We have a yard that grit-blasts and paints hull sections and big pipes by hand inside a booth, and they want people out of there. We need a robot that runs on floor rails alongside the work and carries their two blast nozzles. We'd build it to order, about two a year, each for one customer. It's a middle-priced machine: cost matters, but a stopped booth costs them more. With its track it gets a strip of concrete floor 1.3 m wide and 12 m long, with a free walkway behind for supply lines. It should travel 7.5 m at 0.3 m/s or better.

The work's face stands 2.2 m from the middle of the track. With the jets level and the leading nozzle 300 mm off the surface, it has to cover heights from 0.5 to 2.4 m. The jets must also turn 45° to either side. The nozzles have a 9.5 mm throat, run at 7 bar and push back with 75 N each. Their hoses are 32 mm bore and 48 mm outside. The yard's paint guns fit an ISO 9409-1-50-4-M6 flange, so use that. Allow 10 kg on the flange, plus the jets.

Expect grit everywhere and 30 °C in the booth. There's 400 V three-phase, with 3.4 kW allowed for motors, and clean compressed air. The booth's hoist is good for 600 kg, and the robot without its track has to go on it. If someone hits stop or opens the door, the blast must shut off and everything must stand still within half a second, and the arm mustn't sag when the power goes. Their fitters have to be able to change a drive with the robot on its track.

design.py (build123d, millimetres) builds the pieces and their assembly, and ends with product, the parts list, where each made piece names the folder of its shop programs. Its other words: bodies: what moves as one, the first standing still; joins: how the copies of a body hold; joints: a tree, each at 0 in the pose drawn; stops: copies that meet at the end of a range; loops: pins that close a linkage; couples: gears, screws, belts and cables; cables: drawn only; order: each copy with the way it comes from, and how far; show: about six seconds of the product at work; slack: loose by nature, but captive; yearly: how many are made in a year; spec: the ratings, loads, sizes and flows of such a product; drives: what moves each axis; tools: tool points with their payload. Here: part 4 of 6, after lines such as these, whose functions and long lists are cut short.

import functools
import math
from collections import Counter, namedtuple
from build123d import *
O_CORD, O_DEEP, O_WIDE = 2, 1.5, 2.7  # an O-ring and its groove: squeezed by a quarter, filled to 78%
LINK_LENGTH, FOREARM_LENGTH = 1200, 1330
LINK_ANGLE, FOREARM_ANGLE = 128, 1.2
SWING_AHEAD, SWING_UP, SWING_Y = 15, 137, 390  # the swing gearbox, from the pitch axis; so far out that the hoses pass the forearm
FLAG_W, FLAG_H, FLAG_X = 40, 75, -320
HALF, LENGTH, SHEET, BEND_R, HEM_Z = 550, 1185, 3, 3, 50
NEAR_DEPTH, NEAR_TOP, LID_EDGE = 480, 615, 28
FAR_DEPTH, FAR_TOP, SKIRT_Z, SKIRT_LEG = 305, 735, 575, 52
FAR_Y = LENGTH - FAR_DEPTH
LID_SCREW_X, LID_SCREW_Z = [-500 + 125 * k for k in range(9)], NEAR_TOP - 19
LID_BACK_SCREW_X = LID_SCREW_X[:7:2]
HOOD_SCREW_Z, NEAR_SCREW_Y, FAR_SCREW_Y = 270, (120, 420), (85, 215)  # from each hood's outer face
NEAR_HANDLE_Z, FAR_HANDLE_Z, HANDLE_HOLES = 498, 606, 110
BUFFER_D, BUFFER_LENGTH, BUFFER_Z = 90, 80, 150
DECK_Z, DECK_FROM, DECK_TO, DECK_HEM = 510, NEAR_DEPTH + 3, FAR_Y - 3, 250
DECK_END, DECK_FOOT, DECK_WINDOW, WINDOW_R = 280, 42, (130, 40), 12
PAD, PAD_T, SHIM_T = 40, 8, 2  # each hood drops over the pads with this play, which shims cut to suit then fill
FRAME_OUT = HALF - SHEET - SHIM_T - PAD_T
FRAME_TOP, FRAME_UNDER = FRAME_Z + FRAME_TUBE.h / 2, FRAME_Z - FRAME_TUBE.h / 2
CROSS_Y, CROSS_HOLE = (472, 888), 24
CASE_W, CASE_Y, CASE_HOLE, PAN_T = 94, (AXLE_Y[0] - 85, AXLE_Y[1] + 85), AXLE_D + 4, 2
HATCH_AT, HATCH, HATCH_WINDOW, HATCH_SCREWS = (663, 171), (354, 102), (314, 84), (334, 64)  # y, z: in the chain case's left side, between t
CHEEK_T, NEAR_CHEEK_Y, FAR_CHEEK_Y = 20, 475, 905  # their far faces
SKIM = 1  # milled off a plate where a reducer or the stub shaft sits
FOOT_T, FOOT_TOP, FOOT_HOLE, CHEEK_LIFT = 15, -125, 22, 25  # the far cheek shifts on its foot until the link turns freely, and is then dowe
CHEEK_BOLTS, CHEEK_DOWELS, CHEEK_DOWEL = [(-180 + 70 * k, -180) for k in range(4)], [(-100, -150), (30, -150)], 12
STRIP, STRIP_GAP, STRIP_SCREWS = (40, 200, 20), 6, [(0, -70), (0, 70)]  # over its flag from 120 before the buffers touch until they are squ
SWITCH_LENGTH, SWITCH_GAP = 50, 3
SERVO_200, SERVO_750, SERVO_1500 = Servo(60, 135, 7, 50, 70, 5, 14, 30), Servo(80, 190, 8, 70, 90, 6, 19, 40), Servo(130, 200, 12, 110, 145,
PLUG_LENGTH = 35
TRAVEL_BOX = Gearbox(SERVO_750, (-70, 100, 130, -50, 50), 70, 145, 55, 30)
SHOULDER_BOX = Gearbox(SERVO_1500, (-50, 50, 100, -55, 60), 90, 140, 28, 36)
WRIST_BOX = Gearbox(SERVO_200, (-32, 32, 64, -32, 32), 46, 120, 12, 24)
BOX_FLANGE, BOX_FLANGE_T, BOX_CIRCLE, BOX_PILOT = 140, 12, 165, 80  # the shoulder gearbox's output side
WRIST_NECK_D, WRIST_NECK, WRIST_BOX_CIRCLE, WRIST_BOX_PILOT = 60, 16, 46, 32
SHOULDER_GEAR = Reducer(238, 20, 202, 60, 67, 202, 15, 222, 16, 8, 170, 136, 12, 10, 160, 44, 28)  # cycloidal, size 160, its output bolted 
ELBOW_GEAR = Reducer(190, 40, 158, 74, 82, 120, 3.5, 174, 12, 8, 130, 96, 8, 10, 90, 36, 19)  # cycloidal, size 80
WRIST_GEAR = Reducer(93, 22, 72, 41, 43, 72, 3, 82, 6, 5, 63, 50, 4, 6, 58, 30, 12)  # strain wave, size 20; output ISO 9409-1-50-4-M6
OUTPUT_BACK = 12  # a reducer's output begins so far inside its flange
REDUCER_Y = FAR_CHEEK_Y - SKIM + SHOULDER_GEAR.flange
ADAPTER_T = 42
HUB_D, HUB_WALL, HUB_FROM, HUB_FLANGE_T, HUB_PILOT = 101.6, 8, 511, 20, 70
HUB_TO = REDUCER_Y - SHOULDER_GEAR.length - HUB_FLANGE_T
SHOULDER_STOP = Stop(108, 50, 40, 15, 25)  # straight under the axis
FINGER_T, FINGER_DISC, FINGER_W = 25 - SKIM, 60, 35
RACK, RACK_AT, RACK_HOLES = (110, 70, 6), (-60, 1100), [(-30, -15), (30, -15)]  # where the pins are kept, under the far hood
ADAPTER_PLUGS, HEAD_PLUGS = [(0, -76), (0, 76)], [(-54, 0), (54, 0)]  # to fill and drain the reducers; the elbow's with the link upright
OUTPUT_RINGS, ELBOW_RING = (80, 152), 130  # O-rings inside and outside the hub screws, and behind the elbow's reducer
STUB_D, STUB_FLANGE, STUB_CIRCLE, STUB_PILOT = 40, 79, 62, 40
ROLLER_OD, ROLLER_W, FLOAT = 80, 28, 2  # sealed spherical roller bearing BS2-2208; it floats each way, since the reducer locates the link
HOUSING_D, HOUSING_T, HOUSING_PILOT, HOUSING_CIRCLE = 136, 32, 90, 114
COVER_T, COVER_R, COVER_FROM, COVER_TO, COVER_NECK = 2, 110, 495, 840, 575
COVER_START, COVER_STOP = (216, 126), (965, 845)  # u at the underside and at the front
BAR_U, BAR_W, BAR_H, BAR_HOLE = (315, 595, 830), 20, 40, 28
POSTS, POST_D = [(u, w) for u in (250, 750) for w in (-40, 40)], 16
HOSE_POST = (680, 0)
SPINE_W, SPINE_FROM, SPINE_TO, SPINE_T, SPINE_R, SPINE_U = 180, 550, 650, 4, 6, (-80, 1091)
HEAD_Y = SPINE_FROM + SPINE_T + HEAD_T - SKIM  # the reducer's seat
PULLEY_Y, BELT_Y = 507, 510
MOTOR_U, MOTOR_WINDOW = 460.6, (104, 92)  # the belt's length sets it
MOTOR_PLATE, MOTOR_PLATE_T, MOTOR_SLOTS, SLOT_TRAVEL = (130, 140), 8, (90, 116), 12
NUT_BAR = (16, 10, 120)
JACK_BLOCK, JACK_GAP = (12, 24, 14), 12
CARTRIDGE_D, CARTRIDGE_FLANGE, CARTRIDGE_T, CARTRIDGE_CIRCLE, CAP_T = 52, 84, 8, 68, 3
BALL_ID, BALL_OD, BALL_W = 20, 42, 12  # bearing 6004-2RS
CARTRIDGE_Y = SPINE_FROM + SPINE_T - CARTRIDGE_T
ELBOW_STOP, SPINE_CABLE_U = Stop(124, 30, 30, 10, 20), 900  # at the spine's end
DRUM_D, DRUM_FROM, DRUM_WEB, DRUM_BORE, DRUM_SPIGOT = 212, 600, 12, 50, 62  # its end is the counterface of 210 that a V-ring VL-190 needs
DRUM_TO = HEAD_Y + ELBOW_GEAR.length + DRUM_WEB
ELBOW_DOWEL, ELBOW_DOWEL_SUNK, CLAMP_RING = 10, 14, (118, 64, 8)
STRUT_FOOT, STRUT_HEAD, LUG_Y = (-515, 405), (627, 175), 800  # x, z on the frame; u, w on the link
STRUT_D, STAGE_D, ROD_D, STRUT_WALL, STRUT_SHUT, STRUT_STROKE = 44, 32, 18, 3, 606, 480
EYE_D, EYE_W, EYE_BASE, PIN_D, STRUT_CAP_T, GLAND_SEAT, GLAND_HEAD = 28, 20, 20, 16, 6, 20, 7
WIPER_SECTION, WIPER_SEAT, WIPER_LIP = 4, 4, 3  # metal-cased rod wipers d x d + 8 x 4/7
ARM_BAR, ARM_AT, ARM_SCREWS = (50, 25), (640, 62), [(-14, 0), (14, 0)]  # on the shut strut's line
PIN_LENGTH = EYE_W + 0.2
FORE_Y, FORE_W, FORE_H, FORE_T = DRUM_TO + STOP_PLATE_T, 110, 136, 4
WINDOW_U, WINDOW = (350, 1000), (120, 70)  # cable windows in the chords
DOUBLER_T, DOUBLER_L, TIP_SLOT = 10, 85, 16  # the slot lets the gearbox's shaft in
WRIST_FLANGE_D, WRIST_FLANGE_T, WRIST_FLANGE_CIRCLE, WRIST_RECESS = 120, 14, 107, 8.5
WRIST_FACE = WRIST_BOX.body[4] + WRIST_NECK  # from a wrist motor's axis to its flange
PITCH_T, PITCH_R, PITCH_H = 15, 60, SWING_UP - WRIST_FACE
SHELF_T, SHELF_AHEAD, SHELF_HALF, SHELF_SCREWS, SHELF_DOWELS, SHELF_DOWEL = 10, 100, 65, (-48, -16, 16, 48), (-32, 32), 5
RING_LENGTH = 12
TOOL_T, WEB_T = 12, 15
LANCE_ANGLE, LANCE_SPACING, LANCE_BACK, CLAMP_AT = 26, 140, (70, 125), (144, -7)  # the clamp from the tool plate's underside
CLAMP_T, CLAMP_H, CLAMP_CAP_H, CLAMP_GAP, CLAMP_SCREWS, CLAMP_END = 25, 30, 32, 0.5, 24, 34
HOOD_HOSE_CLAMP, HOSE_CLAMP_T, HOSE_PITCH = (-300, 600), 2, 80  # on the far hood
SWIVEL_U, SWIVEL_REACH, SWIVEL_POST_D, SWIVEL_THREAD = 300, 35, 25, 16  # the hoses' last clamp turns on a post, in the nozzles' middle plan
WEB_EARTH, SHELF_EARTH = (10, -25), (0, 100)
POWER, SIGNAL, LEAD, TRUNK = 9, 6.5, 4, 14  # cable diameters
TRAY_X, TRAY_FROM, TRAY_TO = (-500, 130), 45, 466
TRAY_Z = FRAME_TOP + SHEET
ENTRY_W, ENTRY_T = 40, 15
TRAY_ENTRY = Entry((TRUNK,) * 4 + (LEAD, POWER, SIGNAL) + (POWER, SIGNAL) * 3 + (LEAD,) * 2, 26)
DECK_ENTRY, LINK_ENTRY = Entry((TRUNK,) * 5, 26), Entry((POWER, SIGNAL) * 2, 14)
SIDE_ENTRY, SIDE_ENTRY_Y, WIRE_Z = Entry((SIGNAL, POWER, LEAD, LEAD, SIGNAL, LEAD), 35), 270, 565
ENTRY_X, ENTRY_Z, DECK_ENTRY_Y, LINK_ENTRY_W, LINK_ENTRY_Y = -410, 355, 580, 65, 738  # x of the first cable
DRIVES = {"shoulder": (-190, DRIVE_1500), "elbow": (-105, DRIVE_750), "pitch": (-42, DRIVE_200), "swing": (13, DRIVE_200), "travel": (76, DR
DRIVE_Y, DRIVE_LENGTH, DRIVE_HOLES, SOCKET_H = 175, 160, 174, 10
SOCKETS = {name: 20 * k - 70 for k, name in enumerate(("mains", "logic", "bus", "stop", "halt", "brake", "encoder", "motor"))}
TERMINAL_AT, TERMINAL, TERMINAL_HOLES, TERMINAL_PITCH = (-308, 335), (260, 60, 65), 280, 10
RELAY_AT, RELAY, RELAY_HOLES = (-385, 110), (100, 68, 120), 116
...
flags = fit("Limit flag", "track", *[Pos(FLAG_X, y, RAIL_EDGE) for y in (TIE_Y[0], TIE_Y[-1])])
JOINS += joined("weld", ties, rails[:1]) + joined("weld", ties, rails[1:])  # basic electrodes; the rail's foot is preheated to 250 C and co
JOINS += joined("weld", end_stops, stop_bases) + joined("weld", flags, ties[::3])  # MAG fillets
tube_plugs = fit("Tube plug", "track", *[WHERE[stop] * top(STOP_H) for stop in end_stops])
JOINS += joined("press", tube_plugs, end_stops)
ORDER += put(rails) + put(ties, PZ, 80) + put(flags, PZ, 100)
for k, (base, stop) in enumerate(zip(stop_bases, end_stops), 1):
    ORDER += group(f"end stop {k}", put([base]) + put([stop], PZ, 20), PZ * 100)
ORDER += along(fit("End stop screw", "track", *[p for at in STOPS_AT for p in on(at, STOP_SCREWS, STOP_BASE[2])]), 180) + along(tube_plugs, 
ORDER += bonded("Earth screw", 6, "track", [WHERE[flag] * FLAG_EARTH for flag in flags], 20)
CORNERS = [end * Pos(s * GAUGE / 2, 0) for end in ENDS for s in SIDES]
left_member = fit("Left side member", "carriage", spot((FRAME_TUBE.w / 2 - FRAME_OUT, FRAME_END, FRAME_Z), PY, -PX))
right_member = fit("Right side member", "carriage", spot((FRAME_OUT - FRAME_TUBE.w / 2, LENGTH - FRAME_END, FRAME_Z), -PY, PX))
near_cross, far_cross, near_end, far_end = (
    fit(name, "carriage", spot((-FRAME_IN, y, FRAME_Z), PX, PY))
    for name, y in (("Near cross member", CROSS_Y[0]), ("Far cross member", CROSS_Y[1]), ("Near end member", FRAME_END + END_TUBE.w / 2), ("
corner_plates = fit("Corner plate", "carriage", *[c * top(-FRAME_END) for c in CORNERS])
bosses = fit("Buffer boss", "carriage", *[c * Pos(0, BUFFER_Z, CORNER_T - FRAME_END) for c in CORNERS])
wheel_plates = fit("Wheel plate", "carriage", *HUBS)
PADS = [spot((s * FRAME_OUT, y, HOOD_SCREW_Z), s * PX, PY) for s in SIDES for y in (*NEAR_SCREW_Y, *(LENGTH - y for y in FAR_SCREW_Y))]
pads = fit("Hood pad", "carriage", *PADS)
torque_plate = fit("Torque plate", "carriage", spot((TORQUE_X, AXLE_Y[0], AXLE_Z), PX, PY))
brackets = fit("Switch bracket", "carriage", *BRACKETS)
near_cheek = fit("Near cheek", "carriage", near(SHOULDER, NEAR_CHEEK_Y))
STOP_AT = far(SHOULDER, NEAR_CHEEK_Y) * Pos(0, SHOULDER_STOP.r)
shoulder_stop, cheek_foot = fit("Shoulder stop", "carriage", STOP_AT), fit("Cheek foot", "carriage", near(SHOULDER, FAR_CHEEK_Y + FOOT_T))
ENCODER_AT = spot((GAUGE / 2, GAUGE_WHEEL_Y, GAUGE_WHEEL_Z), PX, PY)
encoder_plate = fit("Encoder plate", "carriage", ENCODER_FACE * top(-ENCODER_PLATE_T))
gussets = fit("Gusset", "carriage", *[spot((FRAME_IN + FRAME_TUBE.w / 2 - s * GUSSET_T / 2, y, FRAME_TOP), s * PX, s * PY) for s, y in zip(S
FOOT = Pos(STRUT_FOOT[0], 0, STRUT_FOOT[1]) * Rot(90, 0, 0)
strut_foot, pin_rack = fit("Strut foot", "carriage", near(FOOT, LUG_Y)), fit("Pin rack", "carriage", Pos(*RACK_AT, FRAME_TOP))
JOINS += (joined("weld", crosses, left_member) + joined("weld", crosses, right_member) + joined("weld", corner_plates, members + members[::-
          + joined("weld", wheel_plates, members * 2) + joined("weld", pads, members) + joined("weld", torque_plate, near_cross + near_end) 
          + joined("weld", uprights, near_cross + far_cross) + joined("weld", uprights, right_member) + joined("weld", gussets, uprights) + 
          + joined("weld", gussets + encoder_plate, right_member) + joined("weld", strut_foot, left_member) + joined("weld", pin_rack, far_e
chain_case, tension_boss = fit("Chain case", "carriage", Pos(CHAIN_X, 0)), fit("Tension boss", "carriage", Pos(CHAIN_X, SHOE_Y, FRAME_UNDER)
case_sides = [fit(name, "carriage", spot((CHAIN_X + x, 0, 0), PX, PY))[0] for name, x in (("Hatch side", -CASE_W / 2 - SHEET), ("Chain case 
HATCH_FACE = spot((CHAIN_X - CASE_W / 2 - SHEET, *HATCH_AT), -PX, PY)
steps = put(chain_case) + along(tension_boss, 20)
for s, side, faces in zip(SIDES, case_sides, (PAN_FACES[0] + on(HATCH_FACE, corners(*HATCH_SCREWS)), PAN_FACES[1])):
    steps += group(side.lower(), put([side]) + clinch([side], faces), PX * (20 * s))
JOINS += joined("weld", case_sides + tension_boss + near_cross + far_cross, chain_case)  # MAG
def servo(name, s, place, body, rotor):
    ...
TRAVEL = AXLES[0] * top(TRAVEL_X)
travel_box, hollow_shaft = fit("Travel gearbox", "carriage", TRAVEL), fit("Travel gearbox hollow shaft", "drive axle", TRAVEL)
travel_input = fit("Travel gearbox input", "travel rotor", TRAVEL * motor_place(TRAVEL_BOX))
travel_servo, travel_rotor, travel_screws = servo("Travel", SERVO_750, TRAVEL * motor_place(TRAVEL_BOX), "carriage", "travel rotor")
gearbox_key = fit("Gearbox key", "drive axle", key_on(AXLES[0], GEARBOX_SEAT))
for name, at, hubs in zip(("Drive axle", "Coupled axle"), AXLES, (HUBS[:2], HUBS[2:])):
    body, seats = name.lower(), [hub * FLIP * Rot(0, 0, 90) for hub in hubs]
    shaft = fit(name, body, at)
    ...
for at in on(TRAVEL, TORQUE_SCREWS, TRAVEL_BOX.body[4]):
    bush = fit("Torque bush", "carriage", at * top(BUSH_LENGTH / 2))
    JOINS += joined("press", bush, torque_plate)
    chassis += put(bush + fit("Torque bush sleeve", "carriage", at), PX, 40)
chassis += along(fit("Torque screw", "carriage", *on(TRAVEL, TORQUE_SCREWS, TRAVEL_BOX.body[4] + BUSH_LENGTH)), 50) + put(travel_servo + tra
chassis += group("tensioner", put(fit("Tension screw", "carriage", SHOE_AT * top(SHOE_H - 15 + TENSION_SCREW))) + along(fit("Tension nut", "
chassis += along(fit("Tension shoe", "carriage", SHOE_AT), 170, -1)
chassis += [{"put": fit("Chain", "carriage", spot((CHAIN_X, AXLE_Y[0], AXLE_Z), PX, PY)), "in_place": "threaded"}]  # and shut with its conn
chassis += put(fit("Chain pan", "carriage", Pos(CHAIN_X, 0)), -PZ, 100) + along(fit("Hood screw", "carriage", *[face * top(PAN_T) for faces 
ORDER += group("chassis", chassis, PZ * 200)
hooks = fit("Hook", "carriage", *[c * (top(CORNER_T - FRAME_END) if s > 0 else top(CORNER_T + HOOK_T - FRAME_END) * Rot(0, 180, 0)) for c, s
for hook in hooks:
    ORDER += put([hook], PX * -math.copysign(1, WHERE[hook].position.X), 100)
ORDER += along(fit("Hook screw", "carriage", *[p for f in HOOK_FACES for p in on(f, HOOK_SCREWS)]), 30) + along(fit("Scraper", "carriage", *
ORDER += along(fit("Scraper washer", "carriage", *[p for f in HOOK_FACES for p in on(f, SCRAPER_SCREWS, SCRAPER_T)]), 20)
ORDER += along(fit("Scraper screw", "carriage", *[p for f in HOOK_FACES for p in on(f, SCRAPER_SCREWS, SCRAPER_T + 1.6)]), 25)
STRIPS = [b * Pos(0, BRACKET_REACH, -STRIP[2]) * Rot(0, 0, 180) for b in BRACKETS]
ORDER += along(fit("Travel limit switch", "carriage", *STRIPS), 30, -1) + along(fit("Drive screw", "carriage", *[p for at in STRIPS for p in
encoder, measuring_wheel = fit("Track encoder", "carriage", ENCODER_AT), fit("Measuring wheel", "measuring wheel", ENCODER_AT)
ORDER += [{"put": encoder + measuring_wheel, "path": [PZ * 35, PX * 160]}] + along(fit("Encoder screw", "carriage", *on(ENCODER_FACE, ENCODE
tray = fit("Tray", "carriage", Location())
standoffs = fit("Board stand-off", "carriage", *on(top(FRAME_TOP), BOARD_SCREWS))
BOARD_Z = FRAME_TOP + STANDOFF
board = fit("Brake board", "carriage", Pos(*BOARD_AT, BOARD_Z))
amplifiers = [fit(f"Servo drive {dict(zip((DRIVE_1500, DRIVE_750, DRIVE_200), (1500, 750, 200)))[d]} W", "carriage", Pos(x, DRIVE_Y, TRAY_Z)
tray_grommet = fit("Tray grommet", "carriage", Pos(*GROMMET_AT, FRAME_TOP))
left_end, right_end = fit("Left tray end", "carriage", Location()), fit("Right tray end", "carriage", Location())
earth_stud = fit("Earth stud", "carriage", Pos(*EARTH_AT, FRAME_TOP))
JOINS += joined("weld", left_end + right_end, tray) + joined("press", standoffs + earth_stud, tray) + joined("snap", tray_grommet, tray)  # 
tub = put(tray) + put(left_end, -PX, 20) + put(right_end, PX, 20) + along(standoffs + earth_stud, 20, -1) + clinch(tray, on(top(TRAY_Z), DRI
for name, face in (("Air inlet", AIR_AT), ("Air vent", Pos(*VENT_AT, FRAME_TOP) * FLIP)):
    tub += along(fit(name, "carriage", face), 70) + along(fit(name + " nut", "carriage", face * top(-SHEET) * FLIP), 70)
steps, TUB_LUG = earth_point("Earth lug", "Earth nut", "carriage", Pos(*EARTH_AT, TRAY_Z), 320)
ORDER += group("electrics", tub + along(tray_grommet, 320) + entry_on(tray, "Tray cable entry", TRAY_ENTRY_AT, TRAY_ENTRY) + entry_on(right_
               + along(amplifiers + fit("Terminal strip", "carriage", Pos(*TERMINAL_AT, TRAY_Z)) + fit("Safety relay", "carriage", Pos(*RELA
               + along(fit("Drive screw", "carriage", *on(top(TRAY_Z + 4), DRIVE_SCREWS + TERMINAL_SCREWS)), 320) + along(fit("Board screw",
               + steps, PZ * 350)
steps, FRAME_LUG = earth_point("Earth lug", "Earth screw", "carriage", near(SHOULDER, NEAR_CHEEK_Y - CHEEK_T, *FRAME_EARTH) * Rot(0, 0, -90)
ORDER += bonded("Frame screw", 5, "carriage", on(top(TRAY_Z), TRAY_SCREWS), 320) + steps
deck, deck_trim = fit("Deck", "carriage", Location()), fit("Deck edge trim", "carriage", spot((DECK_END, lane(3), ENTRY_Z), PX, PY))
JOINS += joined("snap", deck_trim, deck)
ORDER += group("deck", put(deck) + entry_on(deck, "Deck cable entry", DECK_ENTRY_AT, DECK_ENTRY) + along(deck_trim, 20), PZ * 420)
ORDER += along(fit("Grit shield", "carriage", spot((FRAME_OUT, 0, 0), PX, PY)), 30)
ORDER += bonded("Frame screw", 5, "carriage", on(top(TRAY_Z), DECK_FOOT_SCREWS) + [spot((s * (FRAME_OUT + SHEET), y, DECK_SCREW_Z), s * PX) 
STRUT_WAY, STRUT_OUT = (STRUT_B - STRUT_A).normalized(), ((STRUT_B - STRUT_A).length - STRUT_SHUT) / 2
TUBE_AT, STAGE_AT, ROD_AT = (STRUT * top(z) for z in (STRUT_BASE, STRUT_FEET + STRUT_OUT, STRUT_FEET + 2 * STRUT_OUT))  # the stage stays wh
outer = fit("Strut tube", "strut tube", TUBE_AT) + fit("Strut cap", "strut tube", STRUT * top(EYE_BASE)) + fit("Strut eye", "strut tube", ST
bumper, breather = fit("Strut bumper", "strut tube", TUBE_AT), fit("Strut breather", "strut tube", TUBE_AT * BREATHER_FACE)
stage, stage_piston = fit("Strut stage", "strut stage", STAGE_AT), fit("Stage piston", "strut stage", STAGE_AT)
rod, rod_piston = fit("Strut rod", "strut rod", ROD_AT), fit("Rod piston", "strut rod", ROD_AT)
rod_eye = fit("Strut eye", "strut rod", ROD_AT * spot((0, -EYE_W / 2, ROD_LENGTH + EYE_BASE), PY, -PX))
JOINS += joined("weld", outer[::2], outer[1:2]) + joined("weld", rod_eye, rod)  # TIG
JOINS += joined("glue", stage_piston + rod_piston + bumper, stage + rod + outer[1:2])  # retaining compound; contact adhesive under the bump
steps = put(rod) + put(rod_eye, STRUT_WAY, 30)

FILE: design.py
for name, holder, mouth, following in (("Stage", stage, STAGE_AT * top(STAGE_LENGTH), (rod_piston, stage)), ("Tube", outer[:1], TUBE_AT * top(TUBE_LENGTH), (stage_piston,))):
    body = "strut " + name.lower()
    gland, wiper = fit(name + " gland", body, mouth * top(-GLAND_SEAT)), fit(name + " wiper", body, mouth * top(GLAND_HEAD - WIPER_SEAT))
    JOINS += joined("glue", gland, holder) + joined("press", wiper, gland)
    steps += group(body + " gland", put(gland) + along(wiper, 20), -STRUT_WAY * STRUT_SHUT)
    for part in following:
        steps += put(part, -STRUT_WAY, STRUT_SHUT)
steps += group("strut barrel", put(outer[:1]) + put(outer[1:2], -STRUT_WAY, 20) + put(outer[2:], -STRUT_WAY, 30) + along(bumper, STRUT_SHUT) + along(breather, 15), -STRUT_WAY * STRUT_SHUT)
ORDER += group("strut", steps, STRUT_WAY * 250) + along(fit("Strut pin", "carriage", far(FOOT, LUG_Y + PIN_LENGTH)), 40)

# ---------------------------------------------------------------- upper link
OUT = LINK.x_axis.direction
channel, closing = fit("Spine channel", "upper link", near(LINK, SPINE_FROM)), fit("Spine plate", "upper link", near(LINK, SPINE_TO))
head = fit("Head plate", "upper link", near(ELBOW, HEAD_Y + SKIM))
POST_AT = far(ELBOW, STOP_POST_Y[0], -ELBOW_STOP.r)
elbow_stop = fit("Elbow stop", "upper link", POST_AT)
hub_tube, fingers = fit("Hub tube", "upper link", far(LINK, HUB_FROM)), fit("Finger plate", "upper link", near(LINK, HUB_FROM))
hub_flange, lock_plate = fit("Hub flange", "upper link", far(LINK, HUB_TO - HUB_SPIGOT)), fit("Lock plate", "upper link", near(LINK, HUB_TO))
bars = fit("Cover bar", "upper link", *[LINK * spot((u, BAR_LENGTH / 2, -SPINE_TO - BAR_H / 2), -PY, -PX) for u in BAR_U])
posts = fit("Cover post", "upper link", *[far(LINK, SPINE_TO, *p) for p in [*POSTS, HOSE_POST]])
strut_arm, strut_lug = fit("Strut arm", "upper link", far(LINK, ARM_FROM, *ARM_AT)), fit("Strut lug", "upper link", near(LINK, LUG_Y, *STRUT_HEAD))
JACK_U = MOTOR_U + MOTOR_PLATE[0] / 2 + JACK_GAP
jack = fit("Jack block", "upper link", LINK * spot((JACK_U, 0, JACK_BLOCK[2] / 2 - SPINE_FROM), PX, PZ))
nut_bars = fit("Nut bar", "upper link", *[LINK * spot((MOTOR_U - NUT_BAR[2] / 2, s * MOTOR_SLOTS[1] / 2, -SPINE_FROM - SPINE_T - NUT_BAR[1] / 2), PX, PY) for s in SIDES])
JOINS += (joined("weld", head + closing + hub_tube + jack + nut_bars + strut_arm, channel) + joined("weld", hub_tube + bars + posts + strut_arm, closing) + joined("weld", fingers + hub_flange, hub_tube)
          + joined("weld", elbow_stop, head + closing) + joined("weld", lock_plate, hub_flange))  # MAG fillets
link = put(channel) + put(head + nut_bars + strut_arm, PY, 130) + put(elbow_stop, PY, 100) + put(closing, PY, 160) + put(hub_tube, PY, 200) + put(fingers + jack, -PY, 60)
link += put(bars + posts + hub_flange, PY, 60) + put(lock_plate, -PY, 30)
link += put(strut_lug, PY, 80) + along(fit("Lug screw", "upper link", *on(far(LINK, LUG_Y, *ARM_AT), ARM_SCREWS)), 40)

CARTRIDGE_AT, SHAFT_AT, ELBOW_AT = far(ELBOW, CARTRIDGE_Y), far(ELBOW, SHAFT_Y), far(ELBOW, HEAD_Y)
cartridge, input_shaft = fit("Cartridge", "upper link", CARTRIDGE_AT), fit("Input shaft", "elbow input", SHAFT_AT)
BALLS = [CARTRIDGE_AT * top(k * BALL_W) for k in (1, 0)]
outer_rings, inner_rings = fit("Ball bearing outer ring", "upper link", *BALLS), fit("Ball bearing inner ring", "elbow input", *BALLS)
lip_seal = fit("Shaft seal", "upper link", CARTRIDGE_AT * top(2 * BALL_W))
JOINS += joined("press", inner_rings, input_shaft) + joined("press", lip_seal, cartridge)
cartridge_ring = fit(f"O-ring {CARTRIDGE_RING:g}", "upper link", CARTRIDGE_AT * top(CARTRIDGE_GROOVE + O_WIDE / 2))
link += along(fit("Grease plug", "upper link", *on(near(ELBOW, SPINE_FROM + SPINE_T), HEAD_PLUGS)), 20)
link += group("input", put(cartridge) + along(cartridge_ring, 30) + put([outer_rings[0], inner_rings[0]], -PY, 40) + put([outer_rings[1], inner_rings[1]], -PY, 40) + put(lip_seal, PY, 20) + put(input_shaft, PY, 80)
              + along(fit("Pulley spacer", "elbow input", near(ELBOW, CARTRIDGE_Y)), 50) + along(fit("Elbow key", "elbow input", *[key_on(SHAFT_AT, seat) for seat in SHAFT_SEATS]), 10), -PY * 80)
link += along(fit("Cartridge cap", "upper link", near(ELBOW, CARTRIDGE_Y)), 60) + along(fit("Cartridge screw", "upper link", *on(near(ELBOW, CARTRIDGE_Y - CAP_T), CARTRIDGE_SCREWS)), 60)
elbow_case, elbow_output, elbow_gear = fit("Elbow reducer", "upper link", ELBOW_AT), fit("Elbow reducer output", "forearm", far(FORE, HEAD_Y)), fit("Elbow reducer input", "elbow input", ELBOW_AT)
elbow_dowels = fit("Elbow dowel", "forearm", *on(far(FORE, HEAD_Y + ELBOW_GEAR.length - ELBOW_DOWEL_SUNK), ELBOW_DOWELS))
JOINS += joined("press", elbow_dowels, elbow_output)  # on the bench: the output stands on a sleeve that passes through the case's open back, so its bearing takes no force
link += group("elbow reducer", put(elbow_output + elbow_case + elbow_gear) + along(elbow_dowels, 30) + o_ring(ELBOW_RING, "upper link", ELBOW_AT * FLIP), PY * 110)
link += along(fit("Elbow reducer screw", "upper link", *on(ELBOW_AT, ELBOW_SCREWS, ELBOW_GEAR.flange)), 100)
large_pulley, small_pulley = fit("Large pulley", "elbow input", far(ELBOW, PULLEY_Y)), fit("Small pulley", "elbow rotor", far(LINK, PULLEY_Y, MOTOR_U))
MOTOR_AT = near(LINK, SPINE_FROM, MOTOR_U)
elbow_servo, elbow_rotor, elbow_screws = servo("Elbow", SERVO_750, MOTOR_AT, "upper link", "elbow rotor")
link += group("elbow motor", put(elbow_servo + elbow_rotor) + along(fit("Motor plate", "upper link", MOTOR_AT), 60) + along(elbow_screws, 25), -PY * 260)
link += along(fit("Motor plate washer", "upper link", *on(MOTOR_AT, corners(*MOTOR_SLOTS), MOTOR_PLATE_T)), 20) + along(fit("Motor plate screw", "upper link", *on(MOTOR_AT, corners(*MOTOR_SLOTS), MOTOR_PLATE_T + 1.6)), 30)
JACK_SCREW, JACK_AT = 35, MOTOR_AT * spot((MOTOR_PLATE[0] / 2, 0, MOTOR_PLATE_T / 2 + 2), PX, PY)
link += group("jack", put(fit("Jack screw", "upper link", JACK_AT * top(JACK_SCREW))) + along(fit("Jack nut", "upper link", JACK_AT * top(JACK_GAP + JACK_BLOCK[0])), 40, -1), OUT * 40)
link += put(large_pulley + small_pulley, -PY, 60)
PULLEY_ENDS = (("elbow input", near(ELBOW, PULLEY_Y)), ("elbow rotor", near(LINK, PULLEY_Y, MOTOR_U)))
link += along([fit("Pulley washer", body, at)[0] for body, at in PULLEY_ENDS], 20) + along([fit("Pulley screw", body, at * top(CAP_T))[0] for body, at in PULLEY_ENDS], 30)
link += [{"put": fit("Belt", "upper link", far(LINK, BELT_Y, MOTOR_U)), "in_place": "wound"}]  # endless: slipped over the flanges with the motor slid up, then tensioned
FOLD_SWITCHES = on(near(LINK, DRUM_TO - SWITCH_GAP), ELBOW_SWITCHES)
spine_grommet = fit("Spine grommet", "upper link", *behind(near(LINK, SPINE_TO - SPINE_T), SPINE_CABLE_HOLES))
link += put(fit("Limit switch", "upper link", *FOLD_SWITCHES) + spine_grommet, PY, 70) + put(fit("Switch nut", "upper link", *behind(near(LINK, SPINE_TO), ELBOW_SWITCHES)), PY, 30)
elbow_pads = fit("Elbow stop pad", "upper link", *[near(ELBOW, STOP_POST_Y[1] - ELBOW_STOP.pad_w / 2, -ELBOW_STOP.r) * spot((0, s * ELBOW_STOP.width / 2, 0), s * PY, PX) for s in SIDES])
gasket, elbow_ring = fit("Guard gasket", "upper link", near(LINK, SPINE_FROM)), fit("Elbow V-ring", "upper link", far(ELBOW, DRUM_FROM))
shoulder_ring = fit("Shoulder V-ring", "upper link", far(LINK, REDUCER_Y - SHOULDER_GEAR.nose_end))
JOINS += joined("glue", elbow_pads, elbow_stop) + joined("glue", gasket, channel) + joined("press", elbow_ring + shoulder_ring, elbow_case + hub_flange)
link += along(elbow_pads, 20) + along(gasket + elbow_ring + shoulder_ring, 80)

cover_face, cover_rim = fit("Cover face", "upper link", near(LINK, RIM_Y)), fit("Cover rim", "upper link", near(LINK, RIM_Y))
cover_back, cover_end = fit("Cover back", "upper link", near(LINK, COVER_TO)), fit("Cover end", "upper link", LINK)
LINK_ENTRY_PLACE = LINK * LINK_ENTRY_AT
clinches = fit("Clinch nut", "upper link", *behind(LINK_ENTRY_PLACE, entry_screws(LINK_ENTRY), -COVER_T))
JOINS += joined("weld", cover_face + cover_back, cover_rim + cover_end) + joined("press", clinches, cover_end) + joined("snap", spine_grommet, closing)  # TIG, dressed
guard = fit("Belt guard", "upper link", near(LINK, RIM_Y))
JOINS += joined("weld", guard, cover_face)
link += group("cover", put(cover_face) + put(guard, PY, 20) + put(cover_rim, PY, 80), -PY * 400)  # for a new belt it comes off over the near box, with the link upright
link += along(fit("Cover screw", "upper link", *[LINK * spot((u, s * COVER_R, -SPINE_TO - BAR_HOLE), s * PY) for u in BAR_U for s in SIDES]), 20)
link += group("cover rear", put(cover_back) + put(cover_end, -PY, 20) + along(clinches, 10) + along(fit("Link cable entry", "upper link", LINK_ENTRY_PLACE), 25)
              + along(fit("Entry screw", "upper link", *on(LINK_ENTRY_PLACE, entry_screws(LINK_ENTRY), ENTRY_T)), 25), PY * 220)
link += along(fit("Cover screw", "upper link", *behind(near(LINK, COVER_TO), POSTS)), 20) + hose_clamps("upper link", [far(LINK, COVER_TO, *HOSE_POST)])
shoulder_pads = fit("Shoulder stop pad", "carriage", *[STOP_AT * spot((s * SHOULDER_STOP.width / 2, 0, STOP_BLOCK_LENGTH - SHOULDER_STOP.pad_w / 2), s * PX, PY) for s in SIDES])
JOINS += joined("glue", shoulder_pads, shoulder_stop)
far_cheek, FOOT_BACK = fit("Far cheek", "carriage", near(SHOULDER, FAR_CHEEK_Y)), near(SHOULDER, FAR_CHEEK_Y + FOOT_T)
ORDER += along(shoulder_pads, 20) + put(far_cheek, PZ, 150) + along(fit("Cheek washer", "carriage", *behind(FOOT_BACK, CHEEK_BOLTS)), 20) + along(fit("Cheek bolt", "carriage", *behind(FOOT_BACK, CHEEK_BOLTS, -3)), 50)
ORDER += group("link", link, PZ * 600)

# ---------------------------------------------------------------- shoulder
REDUCER_AT, ADAPTER_AT = near(SHOULDER, REDUCER_Y), far(SHOULDER, REDUCER_Y)
SHOULDER_DRIVE = near(SHOULDER, REDUCER_Y + ADAPTER_T + SHOULDER_FACE) * Rot(0, 0, 180)
shoulder_case, shoulder_output = fit("Shoulder reducer", "carriage", REDUCER_AT), fit("Shoulder reducer output", "upper link", near(LINK, REDUCER_Y))
shoulder_gear = fit("Shoulder reducer input", "shoulder input", REDUCER_AT * Rot(0, 0, 180))
shoulder_box, shoulder_shaft = fit("Shoulder gearbox", "carriage", SHOULDER_DRIVE), fit("Shoulder gearbox output", "shoulder input", SHOULDER_DRIVE)
shoulder_input = fit("Shoulder gearbox input", "shoulder rotor", SHOULDER_DRIVE * motor_place(SHOULDER_BOX))
shoulder_servo, shoulder_rotor, shoulder_screws = servo("Shoulder", SERVO_1500, SHOULDER_DRIVE * motor_place(SHOULDER_BOX), "carriage", "shoulder rotor")
steps = put(shoulder_case + shoulder_output + shoulder_gear)
for bore in OUTPUT_RINGS:
    steps += o_ring(bore, "upper link", near(LINK, REDUCER_Y - SHOULDER_GEAR.length))
ORDER += group("shoulder reducer", steps, PY * 230) + along(fit("Hub screw", "upper link", *on(far(LINK, REDUCER_Y - OUTPUT_BACK), out_screws(SHOULDER_GEAR))), 110)
ORDER += group("adapter", put(fit("Shoulder adapter", "carriage", ADAPTER_AT)) + o_ring(SHOULDER_GEAR.pilot, "carriage", ADAPTER_AT * FLIP) + o_ring(BOX_PILOT, "carriage", ADAPTER_AT * top(ADAPTER_T))
               + along(fit("Grease plug", "carriage", *on(ADAPTER_AT, ADAPTER_PLUGS, ADAPTER_T)), 20), PY * 150)
ORDER += along(fit("Shoulder reducer screw", "carriage", *on(ADAPTER_AT, SHOULDER_SCREWS, ADAPTER_T)), 100)
ORDER += put(shoulder_box + shoulder_shaft + shoulder_input, PY, 120) + along(fit("Gearbox screw", "carriage", *behind(SHOULDER_DRIVE, ring(BOX_CIRCLE, 4, 45), SHOULDER_BOX.body[4])), 140)
ORDER += put(shoulder_servo + shoulder_rotor, -PX, 90) + along(shoulder_screws, 35)
STUB_AT, HOUSING_AT = near(LINK, STUB_Y), near(SHOULDER, NEAR_CHEEK_Y - CHEEK_T + HOUSING_SPIGOT)
stub = fit("Stub shaft", "upper link", STUB_AT)
roller = fit("Roller bearing outer ring", "carriage", HOUSING_AT * top(HOUSING_SPIGOT)) + fit("Roller bearing inner ring", "upper link", STUB_AT * top(STUB_SEAT))
CAP_AT = HOUSING_AT * top(HOUSING_SPIGOT + ROLLER_W + FLOAT)
JOINS += joined("press", roller[1:], stub)
ORDER += along(stub, 90) + along(fit("Stub screw", "upper link", *on(STUB_AT, ring(STUB_CIRCLE, 6), STUB_SPIGOT + STUB_FLANGE_T)), 90) + along(fit("Bearing housing", "carriage", HOUSING_AT), 80)
ORDER += put(roller, -PY, 60) + along(fit("Locknut", "upper link", STUB_AT * top(STUB_THREAD[0])), 30) + along(fit("Bearing cap", "carriage", CAP_AT), 40)
ORDER += along(fit("Housing screw", "carriage", *on(CAP_AT, ring(HOUSING_CIRCLE, 6), CAP_SPIGOT + CAP_FLANGE)), 80) + along(fit("Bearing plug", "carriage", CAP_AT * top(19)), 20)
JOINS += joined("snap", ["Bearing plug-1"], ["Bearing cap-1"])
FINGER_SWITCHES = on(near(SHOULDER, HUB_FROM - FINGER_T - SWITCH_GAP), SHOULDER_SWITCHES)
ORDER += along(fit("Limit switch", "carriage", *FINGER_SWITCHES), 80) + along(fit("Switch nut", "carriage", *on(near(SHOULDER, NEAR_CHEEK_Y - CHEEK_T), SHOULDER_SWITCHES)), 50)
cheek_dowels = fit("Cheek dowel", "carriage", *behind(near(SHOULDER, FAR_CHEEK_Y - CHEEK_T), CHEEK_DOWELS))
JOINS += joined("press", cheek_dowels, cheek_foot)
lock_pins = fit("Lock pin", "carriage", *on(WHERE[pin_rack[0]], RACK_HOLES, RACK[2]))
JOINS += joined("rests", lock_pins, pin_rack)
ORDER += along(cheek_dowels, 200) + along(fit("Strut pin", "upper link", far(LINK, LUG_Y + PIN_LENGTH, *STRUT_HEAD)), 50) + along(lock_pins, 110)

# ---------------------------------------------------------------- forearm
AHEAD = FORE.x_axis.direction
near_side, far_side = fit("Near lattice", "forearm", near(FORE, FORE_Y + FORE_T)), fit("Far lattice", "forearm", near(FORE, FORE_Y + FORE_W))
chords = fit("Chord", "forearm", *[FORE * spot((0, s * (FORE_H / 2 - FORE_T), -FORE_Y - FORE_W / 2), s * PY, PX) for s in SIDES])
heel = fit("Heel", "forearm", near(FORE, FORE_Y + FORE_W - FORE_T))
INSIDE_Y = FORE_Y + FORE_T + DOUBLER_T
doublers = fit("Root doubler", "forearm", near(FORE, INSIDE_Y)) + fit("Wrist doubler", "forearm", near(WRIST, INSIDE_Y) * Rot(0, 0, 180))
JOINS += joined("weld", doublers + chords + heel, near_side) + joined("weld", chords + heel, far_side)  # TIG
stop_plate = fit("Stop plate", "forearm", near(FORE, FORE_Y))
ORDER += along(fit("Elbow hub", "forearm", far(FORE, DRUM_FROM)), 120) + put(stop_plate, PY, 60)
ORDER += group("boom", put(near_side) + put(doublers, PY, 30) + put(chords, PY, 30) + put(heel, -AHEAD, 90) + put(far_side, PY, 20), PY * 120)
trims = fit("Chord edge trim", "forearm", *on(WHERE[chords[1]], [(u, 0) for u in WINDOW_U]))
JOINS += joined("snap", trims, chords[1:])
ORDER += [{"put": fit("Clamp ring", "forearm", far(FORE, INSIDE_Y)), "path": [PY * 20, AHEAD * (FOREARM_LENGTH + FORE_H)]}]
ORDER += along(trims, 20) + along(fit("Forearm screw", "forearm", *on(far(FORE, INSIDE_Y + CLAMP_RING[2]), out_screws(ELBOW_GEAR))), 180)
SWIVEL_AT = near(FORE, SWING_Y + SWIVEL_REACH, SWIVEL_U)
ORDER += along(fit("Hose post", "forearm", near(FORE, SWIVEL_FROM, SWIVEL_U)), 130) + along(fit("Hose post screw", "forearm", far(FORE, FORE_Y + FORE_W, SWIVEL_U)), 30)
ORDER += along(fit("Swivel stud", "forearm", SWIVEL_AT) + fit("Swivel clamp", "hose swivel", SWIVEL_AT), 30)

# ---------------------------------------------------------------- wrist: two like sets
def wrist_set(name, at, body, moves, screw):
    """The drive's case, output, input, gearbox and motor, and the steps that fit them."""
    flange, unit = at * top(WRIST_FACE), at * top(WRIST_FACE + WRIST_FLANGE_T)
    box = fit("Wrist gearbox", body, at) + fit("Wrist gearbox output", f"{name} input", at) + fit("Wrist gearbox input", f"{name} rotor", at * motor_place(WRIST_BOX))
    case, rotor, screws = servo("Wrist", SERVO_200, at * motor_place(WRIST_BOX), body, f"{name} rotor")
    face = unit * Rot(0, 0, 180 - (FOREARM_ANGLE if name == "pitch" else 0))
    wave = fit("Strain wave unit", body, unit) + fit("Strain wave output", moves, face) + fit("Wave generator", f"{name} input", unit)
    steps = group(name + " drive", put(box) + put(case + rotor, at.x_axis.direction, 50) + along(screws, 20), *([PY * 20, AHEAD * 400] if name == "pitch" else [PZ * 90]))
    steps += along(fit("Wrist flange", body, flange), 40) + along(fit(screw, body, *on(flange, WRIST_FLANGE_SCREWS, WRIST_FLANGE_T)), 55)
    steps += along(fit("Wrist gearbox screw", body, *on(flange, ring(WRIST_BOX_CIRCLE, 4, 45), WRIST_FLANGE_T - WRIST_RECESS)), 45)
    dowel = fit("Flange dowel", moves, *on(face, TOOL_DOWEL_AT, WRIST_GEAR.length - 8))
    JOINS.extend(joined("press", dowel, wave[1:2]))  # on the bench, with a sleeve under the output, through the unit's open back
    steps += group(name + " gear", put(wave) + along(dowel, 20), way(at) * 50)
    steps += along(fit("Strain wave screw", body, *on(unit, ring(WRIST_GEAR.circle, WRIST_GEAR.screws), WRIST_GEAR.flange)), 60)
    return wave, box, case + rotor, face * top(WRIST_GEAR.length), steps


PITCH_DRIVE = near(WRIST, FORE_Y + WRIST_FACE) * Rot(0, 0, 180)
SWING_DRIVE = near(SWING, SWING_Y) * spot((0, 0, 0), -PY, -PX)
pitch_wave, pitch_box, pitch_servo, PITCH_FACE, steps = wrist_set("pitch", PITCH_DRIVE, "forearm", "wrist", "Forearm flange screw")
ORDER += steps + along(fit("Centring ring", "wrist", PITCH_FACE * top(-RING_LENGTH / 2)), 20)
pitch_plate = fit("Pitch plate", "wrist", PITCH_FACE)
ORDER += along(pitch_plate, 30) + along(fit("Pitch screw", "wrist", *on(PITCH_FACE, out_screws(WRIST_GEAR), PITCH_T)), 35)
SHELF_AT = near(SWING, SWING_Y, 0, -WRIST_FACE) * Rot(-90, 0, 0)
shelf_dowels = fit("Shelf dowel", "wrist", *on(SHELF_AT, [(x - SWING_AHEAD, SHELF_EDGE - PITCH_T / 2) for x in SHELF_DOWELS], -8))
JOINS += joined("press", shelf_dowels, pitch_plate)
ORDER += along(shelf_dowels, 20) + along(fit("Shelf", "wrist", SHELF_AT), 30) + along(fit("Shelf screw", "wrist", *on(SHELF_AT, [(x - SWING_AHEAD, SHELF_EDGE - PITCH_T / 2) for x in SHELF_SCREWS], SHELF_T)), 30)
swing_wave, swing_box, swing_servo, TOOL_FACE, steps = wrist_set("swing", SWING_DRIVE, "wrist", "tool", "Shelf flange screw")
ORDER += steps

# ---------------------------------------------------------------- tool
CLAMP = near(TOOL, SWING_Y, *CLAMP_AT) * Rot(0, 0, LANCE_ANGLE) * spot((0, 0, 0), PX, -PZ)  # z along the nozzles, x across, y upward
JET = way(CLAMP)
tool_plate, web, clamp_bar = fit("Tool plate", "tool", TOOL_FACE), fit("Tool web", "tool", near(TOOL, SWING_Y + WEB_T / 2)), fit("Clamp bar", "tool", CLAMP * top(-CLAMP_T / 2))
LANCES = [CLAMP * Pos(s * LANCE_SPACING / 2, 0) for s in SIDES]
CAP_FACES = [lance * spot((0, -CLAMP_CAP_H, 0), -PY, PX) for lance in LANCES]
nozzles, holders = (fit(name, "tool", *[lance * top(-back) for lance, back in zip(LANCES, LANCE_BACK)]) for name in ("Nozzle", "Nozzle holder"))
caps = fit("Clamp cap", "tool", *[lance * top(-CLAMP_T / 2) for lance in LANCES])
JOINS += joined("weld", web, tool_plate + clamp_bar) + joined("clamp", nozzles, caps) + joined("clamp", nozzles, clamp_bar)
ORDER += group("tool bracket", put(tool_plate) + put(web, -PZ, 30) + put(clamp_bar, JET, 30), -PZ * 100) + along(fit("Tool screw", "tool", *on(TOOL_FACE, out_screws(WRIST_GEAR), TOOL_T)), 30)
ORDER += put(nozzles, way(CAP_FACES[0]), 60) + put(caps, way(CAP_FACES[0]), 40) + along(fit("Clamp screw", "tool", *[p for f in CAP_FACES for p in on(f, [(-CLAMP_SCREWS, 0), (CLAMP_SCREWS, 0)])]), 55)
for holder in holders:
    ORDER += group(holder.lower(), put([holder]) + along(fit("Hose screw", "tool", *[WHERE[holder] * face for face in HOSE_SCREW_FACES]), 15), -JET * 50)
steps, WEB_LUG = earth_point("Static lug", "Earth screw", "tool", far(TOOL, SWING_Y + WEB_T / 2, *WEB_EARTH), 15)
ORDER += along(fit("Grip", "tool", CAP_FACES[0]), 25) + steps
steps, SHELF_LUG = earth_point("Static lug", "Earth screw", "wrist", SHELF_AT * Pos(*SHELF_EARTH, SHELF_T), 20)
ORDER += steps

# ---------------------------------------------------------------- hoods
near_wall, near_back = fit("Near wall", "carriage", Location()), fit("Near back", "carriage", spot((0, NEAR_DEPTH, 0), -PY, PX))
far_wall, far_top = fit("Far wall", "carriage", Pos(0, LENGTH) * Rot(0, 0, 180)), fit("Far top", "carriage", Pos(0, FAR_Y, FAR_TOP))
JOINS += joined("weld", near_back + far_top, near_wall + far_wall)  # MAG, stitched
HOOD_CLAMP_FACE = WHERE[far_wall[0]] * spot((HOOD_HOSE_CLAMP[0], 0, HOOD_HOSE_CLAMP[1]), -PY, PZ)
hood_nut = fit("Hose clamp nut", "carriage", HOOD_CLAMP_FACE * top(-SHEET) * FLIP)
JOINS += joined("press", hood_nut, far_wall)
HANDLE_SCREWS = [(s * HANDLE_HOLES / 2, 0) for s in SIDES]
LID_FRONT, LID_BACK = [spot((x, 0, LID_SCREW_Z), -PY) for x in LID_SCREW_X], [spot((x, NEAR_DEPTH, LID_SCREW_Z), PY) for x in LID_BACK_SCREW_X]
for name, wall, sheet, y, z in (("near hood", near_wall, near_back, NEAR_DEPTH / 2, NEAR_HANDLE_Z), ("far hood", far_wall, far_top, LENGTH - FAR_DEPTH / 2, FAR_HANDLE_Z)):
    faces = [spot((s * HALF, y, z), s * PX, s * PY) for s in SIDES]
    steps = put(wall) + clinch(wall, [p for f in faces for p in on(f, HANDLE_SCREWS)]) + put(sheet, PZ, 320)
    steps += clinch(wall, LID_FRONT) + clinch(sheet, LID_BACK) if wall is near_wall else along(hood_nut, 10) + hose_clamps("carriage", [HOOD_CLAMP_FACE])
    steps += along(fit("Handle", "carriage", *faces), 20)
    steps += along(fit("Hood screw", "carriage", *[p for f in faces for p in on(f, HANDLE_SCREWS, HANDLE_T)]), 20)
    ORDER += group(name, steps, PZ * (640 if wall is near_wall else 200), (-PY if wall is near_wall else PY) * 600)
for name, y, inward, depth in (("Near shim", 0, PY, NEAR_DEPTH - NEAR_SCREW_Y[0]), ("Far shim", LENGTH, -PY, FAR_DEPTH - FAR_SCREW_Y[0])):
    for s in SIDES:
        ORDER += [{"put": fit(name, "carriage", spot((s * (FRAME_OUT + PAD_T), y, HOOD_SCREW_Z), s * PX, inward)), "path": [inward * (depth + PAD / 2 + 2), s * PX * 100]}]
ORDER += bonded("Side screw", 8, "carriage", [pad * top(PAD_T + SHIM_T + SHEET) for pad in PADS], 20)
buffers = fit("Buffer", "carriage", *[c * Pos(0, BUFFER_Z) for c in CORNERS])
lid, seal = fit("Lid", "carriage", Pos(0, 0, NEAR_TOP)), fit("Lid seal", "carriage", Pos(sum(TRAY_X) / 2, (TRAY_FROM + TRAY_TO) / 2, NEAR_TOP - SHEET))
lid_stud = fit("Earth stud", "carriage", Pos(*LID_EARTH, NEAR_TOP) * FLIP)
steps, LID_LUG = earth_point("Earth lug", "Earth nut", "carriage", Pos(*LID_EARTH, NEAR_TOP - SHEET) * FLIP, 20)
JOINS += joined("press", lid_stud, lid) + joined("glue", seal, lid)  # self-adhesive
ORDER += along(buffers, 40) + group("lid", put(lid) + along(lid_stud, 20, -1) + steps + along(seal, 40, -1), PZ * 60, -PY * 600)
ORDER += along(fit("Hood screw", "carriage", *[place * top(SHEET) for place in LID_FRONT + LID_BACK]), 15)
ORDER += along(fit("Chain hatch", "carriage", HATCH_FACE), 400) + along(fit("Hood screw", "carriage", *on(HATCH_FACE, corners(*HATCH_SCREWS), PAN_T)), 400)
COUPLING = spot((*COUPLING_AT, COUPLING_D / 2), -PX)
ORDER += put(fit("Plug", "carriage", Pos(*PLUG_AT, 0)) + fit("Air coupling", "carriage", COUPLING), PZ, 100)


# ================================================================ cables
def run(points, r, body="carriage"):
    """Straight runs between corners of the radius r."""
    points = [Vector(p) for p in points]
    ways = [(b - a).normalized() for a, b in zip(points, points[1:])]
    through = [[body, points[0], ways[0]]]
    for p, a, b in zip(points[1:], ways, ways[1:]):
        cut = r * math.tan(math.radians(a.get_angle(b)) / 2)
        through += [[body, p - a * cut, a], [body, p + b * cut, b]]
    return through + [[body, points[-1], ways[-1]]]


def heading(body, frame, y, u, w, angle):
    """A point of a free loop in the arm's plane."""
    place = near(frame, y, u, w) * Rot(0, 0, angle)
    return [[body, place.position, place.x_axis.direction]]


def cable(d, colour, through):
    return {"d": d, "finish": colour + " rubber", "through": through}


def socket(axis, name, x=0):
    return Vector(DRIVES[axis][0] + x, DRIVE_Y + SOCKETS[name], TRAY_Z + DRIVES[axis][1].height + SOCKET_H)


def terminal(k):
    return Vector(TERMINAL_AT[0] - TERMINAL[0] / 2 + TERMINAL_PITCH * (k + 0.5), TERMINAL_AT[1] - 15, TRAY_Z + TERMINAL[2])


def on_relay(k, delayed):
    return Vector(RELAY_AT[0] + 30 * k, RELAY_AT[1] + (17 if delayed else -17), TRAY_Z + RELAY[2])


def leaving(place, by):
    """From a lug or an outlet, a straight piece of its lead."""
    return [place.position, (place * top(by)).position]


def on_board(at):
    return Vector(BOARD_AT[0] + at[0], BOARD_AT[1] + at[1], BOARD_Z + BOARD_T + BLOCK_H)


def over(a, b, z):
    """Up from a, across at the height z, and down to b."""
    return [a, Vector(a.X, a.Y, z), Vector(b.X, b.Y, z), b]


def to_entry(start, k, z):
    """Inside the tray, to a point in front of hole k of its cable entry."""
    x = ENTRY_X + k * TRAY_ENTRY.pitch
    return over(start, Vector(x, TRAY_TO - 65, ENTRY_Z), z)


def plug_end(place, s, k):
    return (place * Pos(*servo_plugs(s)[k], -s.length - PLUG_LENGTH)).position


def switch_end(place):
    return (place * top(SWITCH_LENGTH)).position


def up_the_link(start, hole, k, z, r, u, w):
    """From the tray, under the deck, loose round the shoulder's hub and into the link's cover."""
    y, x = lane(k), ENTRY_X + hole * TRAY_ENTRY.pitch
    through = run([*to_entry(start, hole, z), (x, y, ENTRY_Z), (DECK_END + 30, y, ENTRY_Z)], r)
    return through + heading("carriage", SHOULDER, y, 62, -92, 42) + heading("upper link", LINK, y, 125, -86, 8) + heading("upper link", LINK, y, u, w, 0)


def side_hole(k, x):
    return Vector(x, SIDE_ENTRY_Y + entry_holes(SIDE_ENTRY)[k][0], WIRE_Z)


LOOP, LOOP_TIE, FOREARM_TIE, TRAIL_TIES = ELBOW * Rot(0, 0, -LINK_ANGLE), (182, -14, 72), (195, 116, -19), (4, 9)

LOOP_BUNDLE = (3 * LINK_ENTRY.pitch + POWER, POWER, POWER / 2 - 0.5)
loop_ties = [fit("Loop tie", body, near(frame, lane(1.5), u, w) * Rot(0, 0, angle) * spot((0, 0, 0), PX, -PZ))[0]
             for body, frame, (u, w, angle) in (("upper link", LOOP, (-LOOP_TIE[0], -LOOP_TIE[1], LOOP_TIE[2])), ("forearm", FORE, FOREARM_TIE))]

# Between their loops the arm's cables are tied to the spine and the lattice; those ties are left out
CABLES = []
for k, (name, d) in enumerate((("motor", POWER), ("encoder", SIGNAL))):
    z, r, motor = WIRE_Z + 14 * k, 3.5 * d, SHOULDER_DRIVE * motor_place(SHOULDER_BOX)
    start, end = socket("travel", name), plug_end(TRAVEL * motor_place(TRAVEL_BOX), SERVO_750, k)
    CABLES.append(cable(d, "black", run([start, side_hole(1 - k, start.X), side_hole(1 - k, end.X), end], r)))
    end, x = plug_end(motor, SERVO_1500, k), ENTRY_X + (5 + k) * TRAY_ENTRY.pitch
    CABLES.append(cable(d, "black", run([*to_entry(socket("shoulder", name), 5 + k, z), (x, CROSS_Y[0] + 100, ENTRY_Z), (x, CROSS_Y[0] + 160, ENTRY_Z + 25), (x, end.Y, ENTRY_Z + 25), (x, end.Y, end.Z), end], r)))
    end, back = plug_end(MOTOR_AT, SERVO_750, k), COVER_TO - 20 - 8 * k
    side = near(LINK, 0, MOTOR_U, servo_plugs(SERVO_750)[k][1]).position
    CABLES.append(cable(d, "black", up_the_link(socket("elbow", name), 11 + k, 4 + k, z, r, 220, -80)
                        + run([near(LINK, lane(4 + k), 240, -80).position, near(LINK, lane(4 + k), 290, -80).position, side - OUT * 75 + PY * back, side + PY * back, end], 3 * d, "upper link")))
    for j, axis in enumerate(("pitch", "swing")):
        n, spread = 2 * j + k, 14 * (k - 0.5) * (1 - 2 * j)
        y, w = lane(n), LINK_ENTRY_W
        through = up_the_link(socket(axis, name), 7 + n, n, z, r, 220, -80) + heading("upper link", LINK, y, 780, -80, 0) + heading("upper link", LINK, y, COVER_STOP[0] - 15, w, 0)
        through += heading("upper link", LINK, y, COVER_STOP[0] + ENTRY_T + 2, w, 0)
        for u, v, angle in ((8, 183, 176), (100, 186 + spread, 172), (186 + spread, 80, 104), LOOP_TIE, (118 + spread, -92 - spread, 36)):  # the loop behind the elbow
            through += heading("upper link", LOOP, y, -u, -v, angle)
        through += heading("forearm", FORE, y, *FOREARM_TIE) + heading("forearm", FORE, y, WINDOW_U[0] - 5, FORE_H / 2 - 2, -24)
        through += heading("forearm", FORE, y, 520, 20, 0) + heading("forearm", FORE, y, 860, 20, 0)
        if axis == "pitch":
            through += [["forearm", plug_end(PITCH_DRIVE * motor_place(WRIST_BOX), SERVO_200, k), AHEAD]]
        else:
            end, w = plug_end(SWING_DRIVE * motor_place(WRIST_BOX), SERVO_200, k), 84 + 12 * k  # a free S over the forearm's tip pays out the 650 that the pitch needs
            bends = [near(FORE, *at).position for at in ((y, WINDOW_U[1] - 10, FORE_H / 2 - 8), (y, 1045, w), (y, 1200, w), (600, 1200, w), (600, 990, w))]
            through += run([*bends, end - PX * 65, end], 35, "forearm")[:-2] + [["wrist", end, PX]]
        CABLES.append(cable(d, "black", through))

for k, axis in enumerate(DRIVES):  # mains and brake leads; 24 V, the bus, safe torque off and the quick stop loop from drive to drive
    CABLES.append(cable(POWER, "grey", run(over(terminal(2 * k + 4), socket(axis, "mains"), WIRE_Z - 20 + 10 * k), 30)))
    CABLES.append(cable(LEAD, "grey", run(over(on_board(BRAKE_TERMINALS[k]), socket(axis, "brake"), WIRE_Z - 35), 15)))
    for name, colour, first in (("logic", "blue", terminal(14)), ("bus", "purple", terminal(16)), ("stop", "red", on_relay(1, True)), ("halt", "red", on_relay(1, False))):
        start = socket(list(DRIVES)[k - 1], name, 6) if k else first
        CABLES.append(cable(LEAD, colour, run(over(start, socket(axis, name, -6), WIRE_Z - 45), 14)))
CABLES += [cable(LEAD, "red", run(over(a, b, TRAY_Z + 150), 15))
           for a, b in ((terminal(0), on_board(SUPPLY_TERMINAL)), (terminal(2), on_relay(-1, False)), (on_relay(-1, True), on_board(RELAY_TERMINAL)), (terminal(19), on_board(REPORT_TERMINAL)),
                        (on_relay(0, False), terminal(21)))]

# earth: from the strip to tub, frame and lid (with slack to lay the lid aside), and past the swing's bearing to the nozzles
CABLES.append(cable(SIGNAL, "green", run([*leaving(TUB_LUG, 15), (TERMINAL_AT[0] + TERMINAL[0] / 2, EARTH_AT[1], TRAY_Z + 16)], 20)))
start, end = terminal(25), leaving(FRAME_LUG, 60)
CABLES.append(cable(SIGNAL, "green", run([start, side_hole(4, start.X), side_hole(4, end[0].X), *end[::-1]], 21)))
start, end = terminal(23), leaving(LID_LUG, 60)
CABLES.append(cable(SIGNAL, "green", run([start, (start.X, start.Y, 480), (start.X, 370, 500), (90, 370, 500), (90, 370, 590), (end[1].X - 60, 380, 595), (end[1].X - 60, end[1].Y, 600), *end[::-1]], 21)))
CABLES.append(cable(LEAD, "black", [["tool", WEB_LUG.position, way(WEB_LUG)], ["wrist", (SHELF_AT * Pos(-SWING_AHEAD - PITCH_R - 30, 2 * SHELF_EARTH[1] / 3, -15)).position, Vector(0, 1, 2).normalized()],
                                    ["wrist", (SHELF_AT * Pos(-SWING_AHEAD - PITCH_R - 5, SHELF_EARTH[1], SHELF_T + 12)).position, PX], ["wrist", SHELF_LUG.position, -way(SHELF_LUG)]]))

start, end = (ENCODER_AT * top(ENCODER_Z - 42)).position, socket("travel", "encoder", 8)
CABLES.append(cable(LEAD, "black", run([start, (360, start.Y, start.Z), (360, side_hole(5, 0).Y, 170), side_hole(5, 360), side_hole(5, end.X), (end.X, end.Y, WIRE_Z - 20), end], 15)))

INPUTS = [on_board(at) for at in SWITCH_TERMINALS]
starts = [leaving(at * STRIP_OUTLET * top(10), GROMMET_AT[0] - FLAG_X - STRIP[0] / 2 - 10) for at in STRIPS]
CABLES.append(cable(LEAD, "black", run([starts[0][0], *over(starts[0][1], INPUTS[0], TRAY_Z + 80)], 15)))
end, x, y = starts[1][1], ENTRY_X + 4 * TRAY_ENTRY.pitch, HATCH_AT[0] + HATCH[0] / 2 + LEAD  # round the chain's hatch
CABLES.append(cable(LEAD, "black", run([*to_entry(INPUTS[1], 4, TRAY_Z + 100), (x, y - 60, ENTRY_Z), (end.X, y, FRAME_TOP), (end.X, y, end.Z), *starts[1][::-1]], 15)))
for k, place in enumerate(FINGER_SWITCHES):
    end, y = switch_end(place), 300 + 10 * k
    CABLES.append(cable(LEAD, "black", run([*over(INPUTS[2 + k], Vector(-245, y, 0), end.Z)[:3], (100, y, end.Z), side_hole(2 + k, 100), side_hole(2 + k, 280), (330, y, end.Z), (end.X, y, end.Z), end], 15)))
for k, (hole, at, place) in enumerate(zip(SPINE_CABLE_HOLES, ELBOW_SWITCHES, FOLD_SWITCHES)):
    y = lane(6 + k)
    inside = [near(LINK, depth, *p).position for depth, p in ((y, (240, -80)), (y, (560, -80)), (y, (800, -72)), (y, hole), (HEAD_Y + 18, hole), (HEAD_Y + 18, at))]
    CABLES.append(cable(LEAD, "black", up_the_link(INPUTS[4 + k], 13 + k, 6 + k, TRAY_Z + 100 + 8 * k, 15, 220, -80) + run([*inside, switch_end(place)], 14, "upper link")))

TRAIL = [(-500, 605, 575), (-625, 545, 495), (-650, 430, 428), (-650, 260, 396), (-636, -75, 398), (-620, -220, 374), (-602, -325, 284), (-602, -290, 160), (-630, -180, 58), (-712, -135, 28), (-915, -60, 21),
         (-1090, -86, 21), (-1285, -210, 22), (-1475, -308, 50), (-1645, -312, 62), (-1750, -253, 40), (-1768, -170, 23), (-1720, -85, 21), (-1610, -112, 21), (-1565, -220, 21), (-1615, -346, 21),
         (-1710, -411, 21), (-1830, -460, 21), (-1960, PLUG_AT[1], 26), (PLUG_AT[0] + PLUG[0] / 2, PLUG_AT[1], 28)]
LINES = ("black", "orange", "yellow", "green", "yellow")  # the last is the hose for cooling air
BUNDLE_R = TRUNK / 2 / math.sin(math.pi / len(LINES))
for k, colour in enumerate(LINES):  # the umbilical's first 4 m, up to a coupling; it drags on the floor, but is drawn as riding with the carriage
    x, across, hose = ENTRY_X + k * DECK_ENTRY.pitch, PY, k == len(LINES) - 1
    inside = [(x, TERMINAL_AT[1] + TERMINAL[1] / 2, ENTRY_Z), (x, DECK_ENTRY_Y, ENTRY_Z)]
    if hose:
        inside = [(AIR_AT * top(AIR_OUT)).position, (AIR_X, DECK_ENTRY_Y + 30, ENTRY_Z), (AIR_X - 120, DECK_ENTRY_Y + 30, ENTRY_Z + 75), (x, DECK_ENTRY_Y, ENTRY_Z + 75)]
    through = run([*inside, (x, DECK_ENTRY_Y, DECK_Z + ENTRY_T + 2)], 50)
    line = [Vector(ENTRY_X, DECK_ENTRY_Y, NEAR_TOP - 30), *map(Vector, TRAIL), Vector(TRAIL[-1]) - PX]
    for n, (a, p, b) in enumerate(zip(line, line[1:], line[2:])):
        ahead = ((p - a).normalized() + (b - p).normalized()).normalized()
        across = (across - ahead * across.dot(ahead)).normalized()
        i, j = ring(2 * BUNDLE_R, len(LINES))[k]
        through.append(["carriage", p + across * i + ahead.cross(across) * j, ahead])
        if not k and n in TRAIL_TIES:
            ORDER += [{"put": fit("Umbilical tie", "carriage", spot(p, ahead, across)), "in_place": "tied"}]
    if hose:
        through[-2:] = [["carriage", COUPLING.position, way(COUPLING)]]
    CABLES.append(cable(TRUNK, colour, through))
BUNDLE_D = round(2 * BUNDLE_R + TRUNK)
ORDER += [{"put": loop_ties, "in_place": "tied"}]


def copies(piece, shape):
    return [place * shape for place in COPIES[piece]]


if __name__ == "__main__":
    assembly = Compound(children=[
        *copies("Tie", make_tie()),  # Tie
        *copies("End stop", make_end_stop()),  # End stop
        *copies("End stop base", make_end_stop_base()),  # End stop base

        *copies("Limit flag", make_limit_flag()),  # Limit flag
        *copies("Left side member", make_left_side_member()),  # Left side member
        *copies("Right side member", make_right_side_member()),  # Right side member
        *copies("Near cross member", make_near_cross_member()),  # Near cross member
        *copies("Far cross member", make_far_cross_member()),  # Far cross member
        *copies("Near end member", make_near_end_member()),  # Near end member
        *copies("Far end member", make_far_end_member()),  # Far end member
        *copies("Buffer boss", make_buffer_boss()),  # Buffer boss
        *copies("Wheel plate", make_wheel_plate()),  # Wheel plate
        *copies("Hood pad", make_hood_pad()),  # Hood pad
        *copies("Near shim", make_near_shim()),  # Near shim
        *copies("Far shim", make_far_shim()),  # Far shim
        *copies("Torque plate", make_torque_plate()),  # Torque plate
        *copies("Switch bracket", make_switch_bracket()),  # Switch bracket
        *copies("Encoder plate", make_encoder_plate()),  # Encoder plate
        *copies("Gusset", make_gusset()),  # Gusset
        *copies("Strut foot", make_strut_foot()),  # Strut foot
        *copies("Pin rack", make_pin_rack()),  # Pin rack
        *copies("Corner plate", make_corner_plate()),  # Corner plate
        *copies("Near cheek", make_near_cheek()),  # Near cheek
        *copies("Far cheek", make_far_cheek()),  # Far cheek
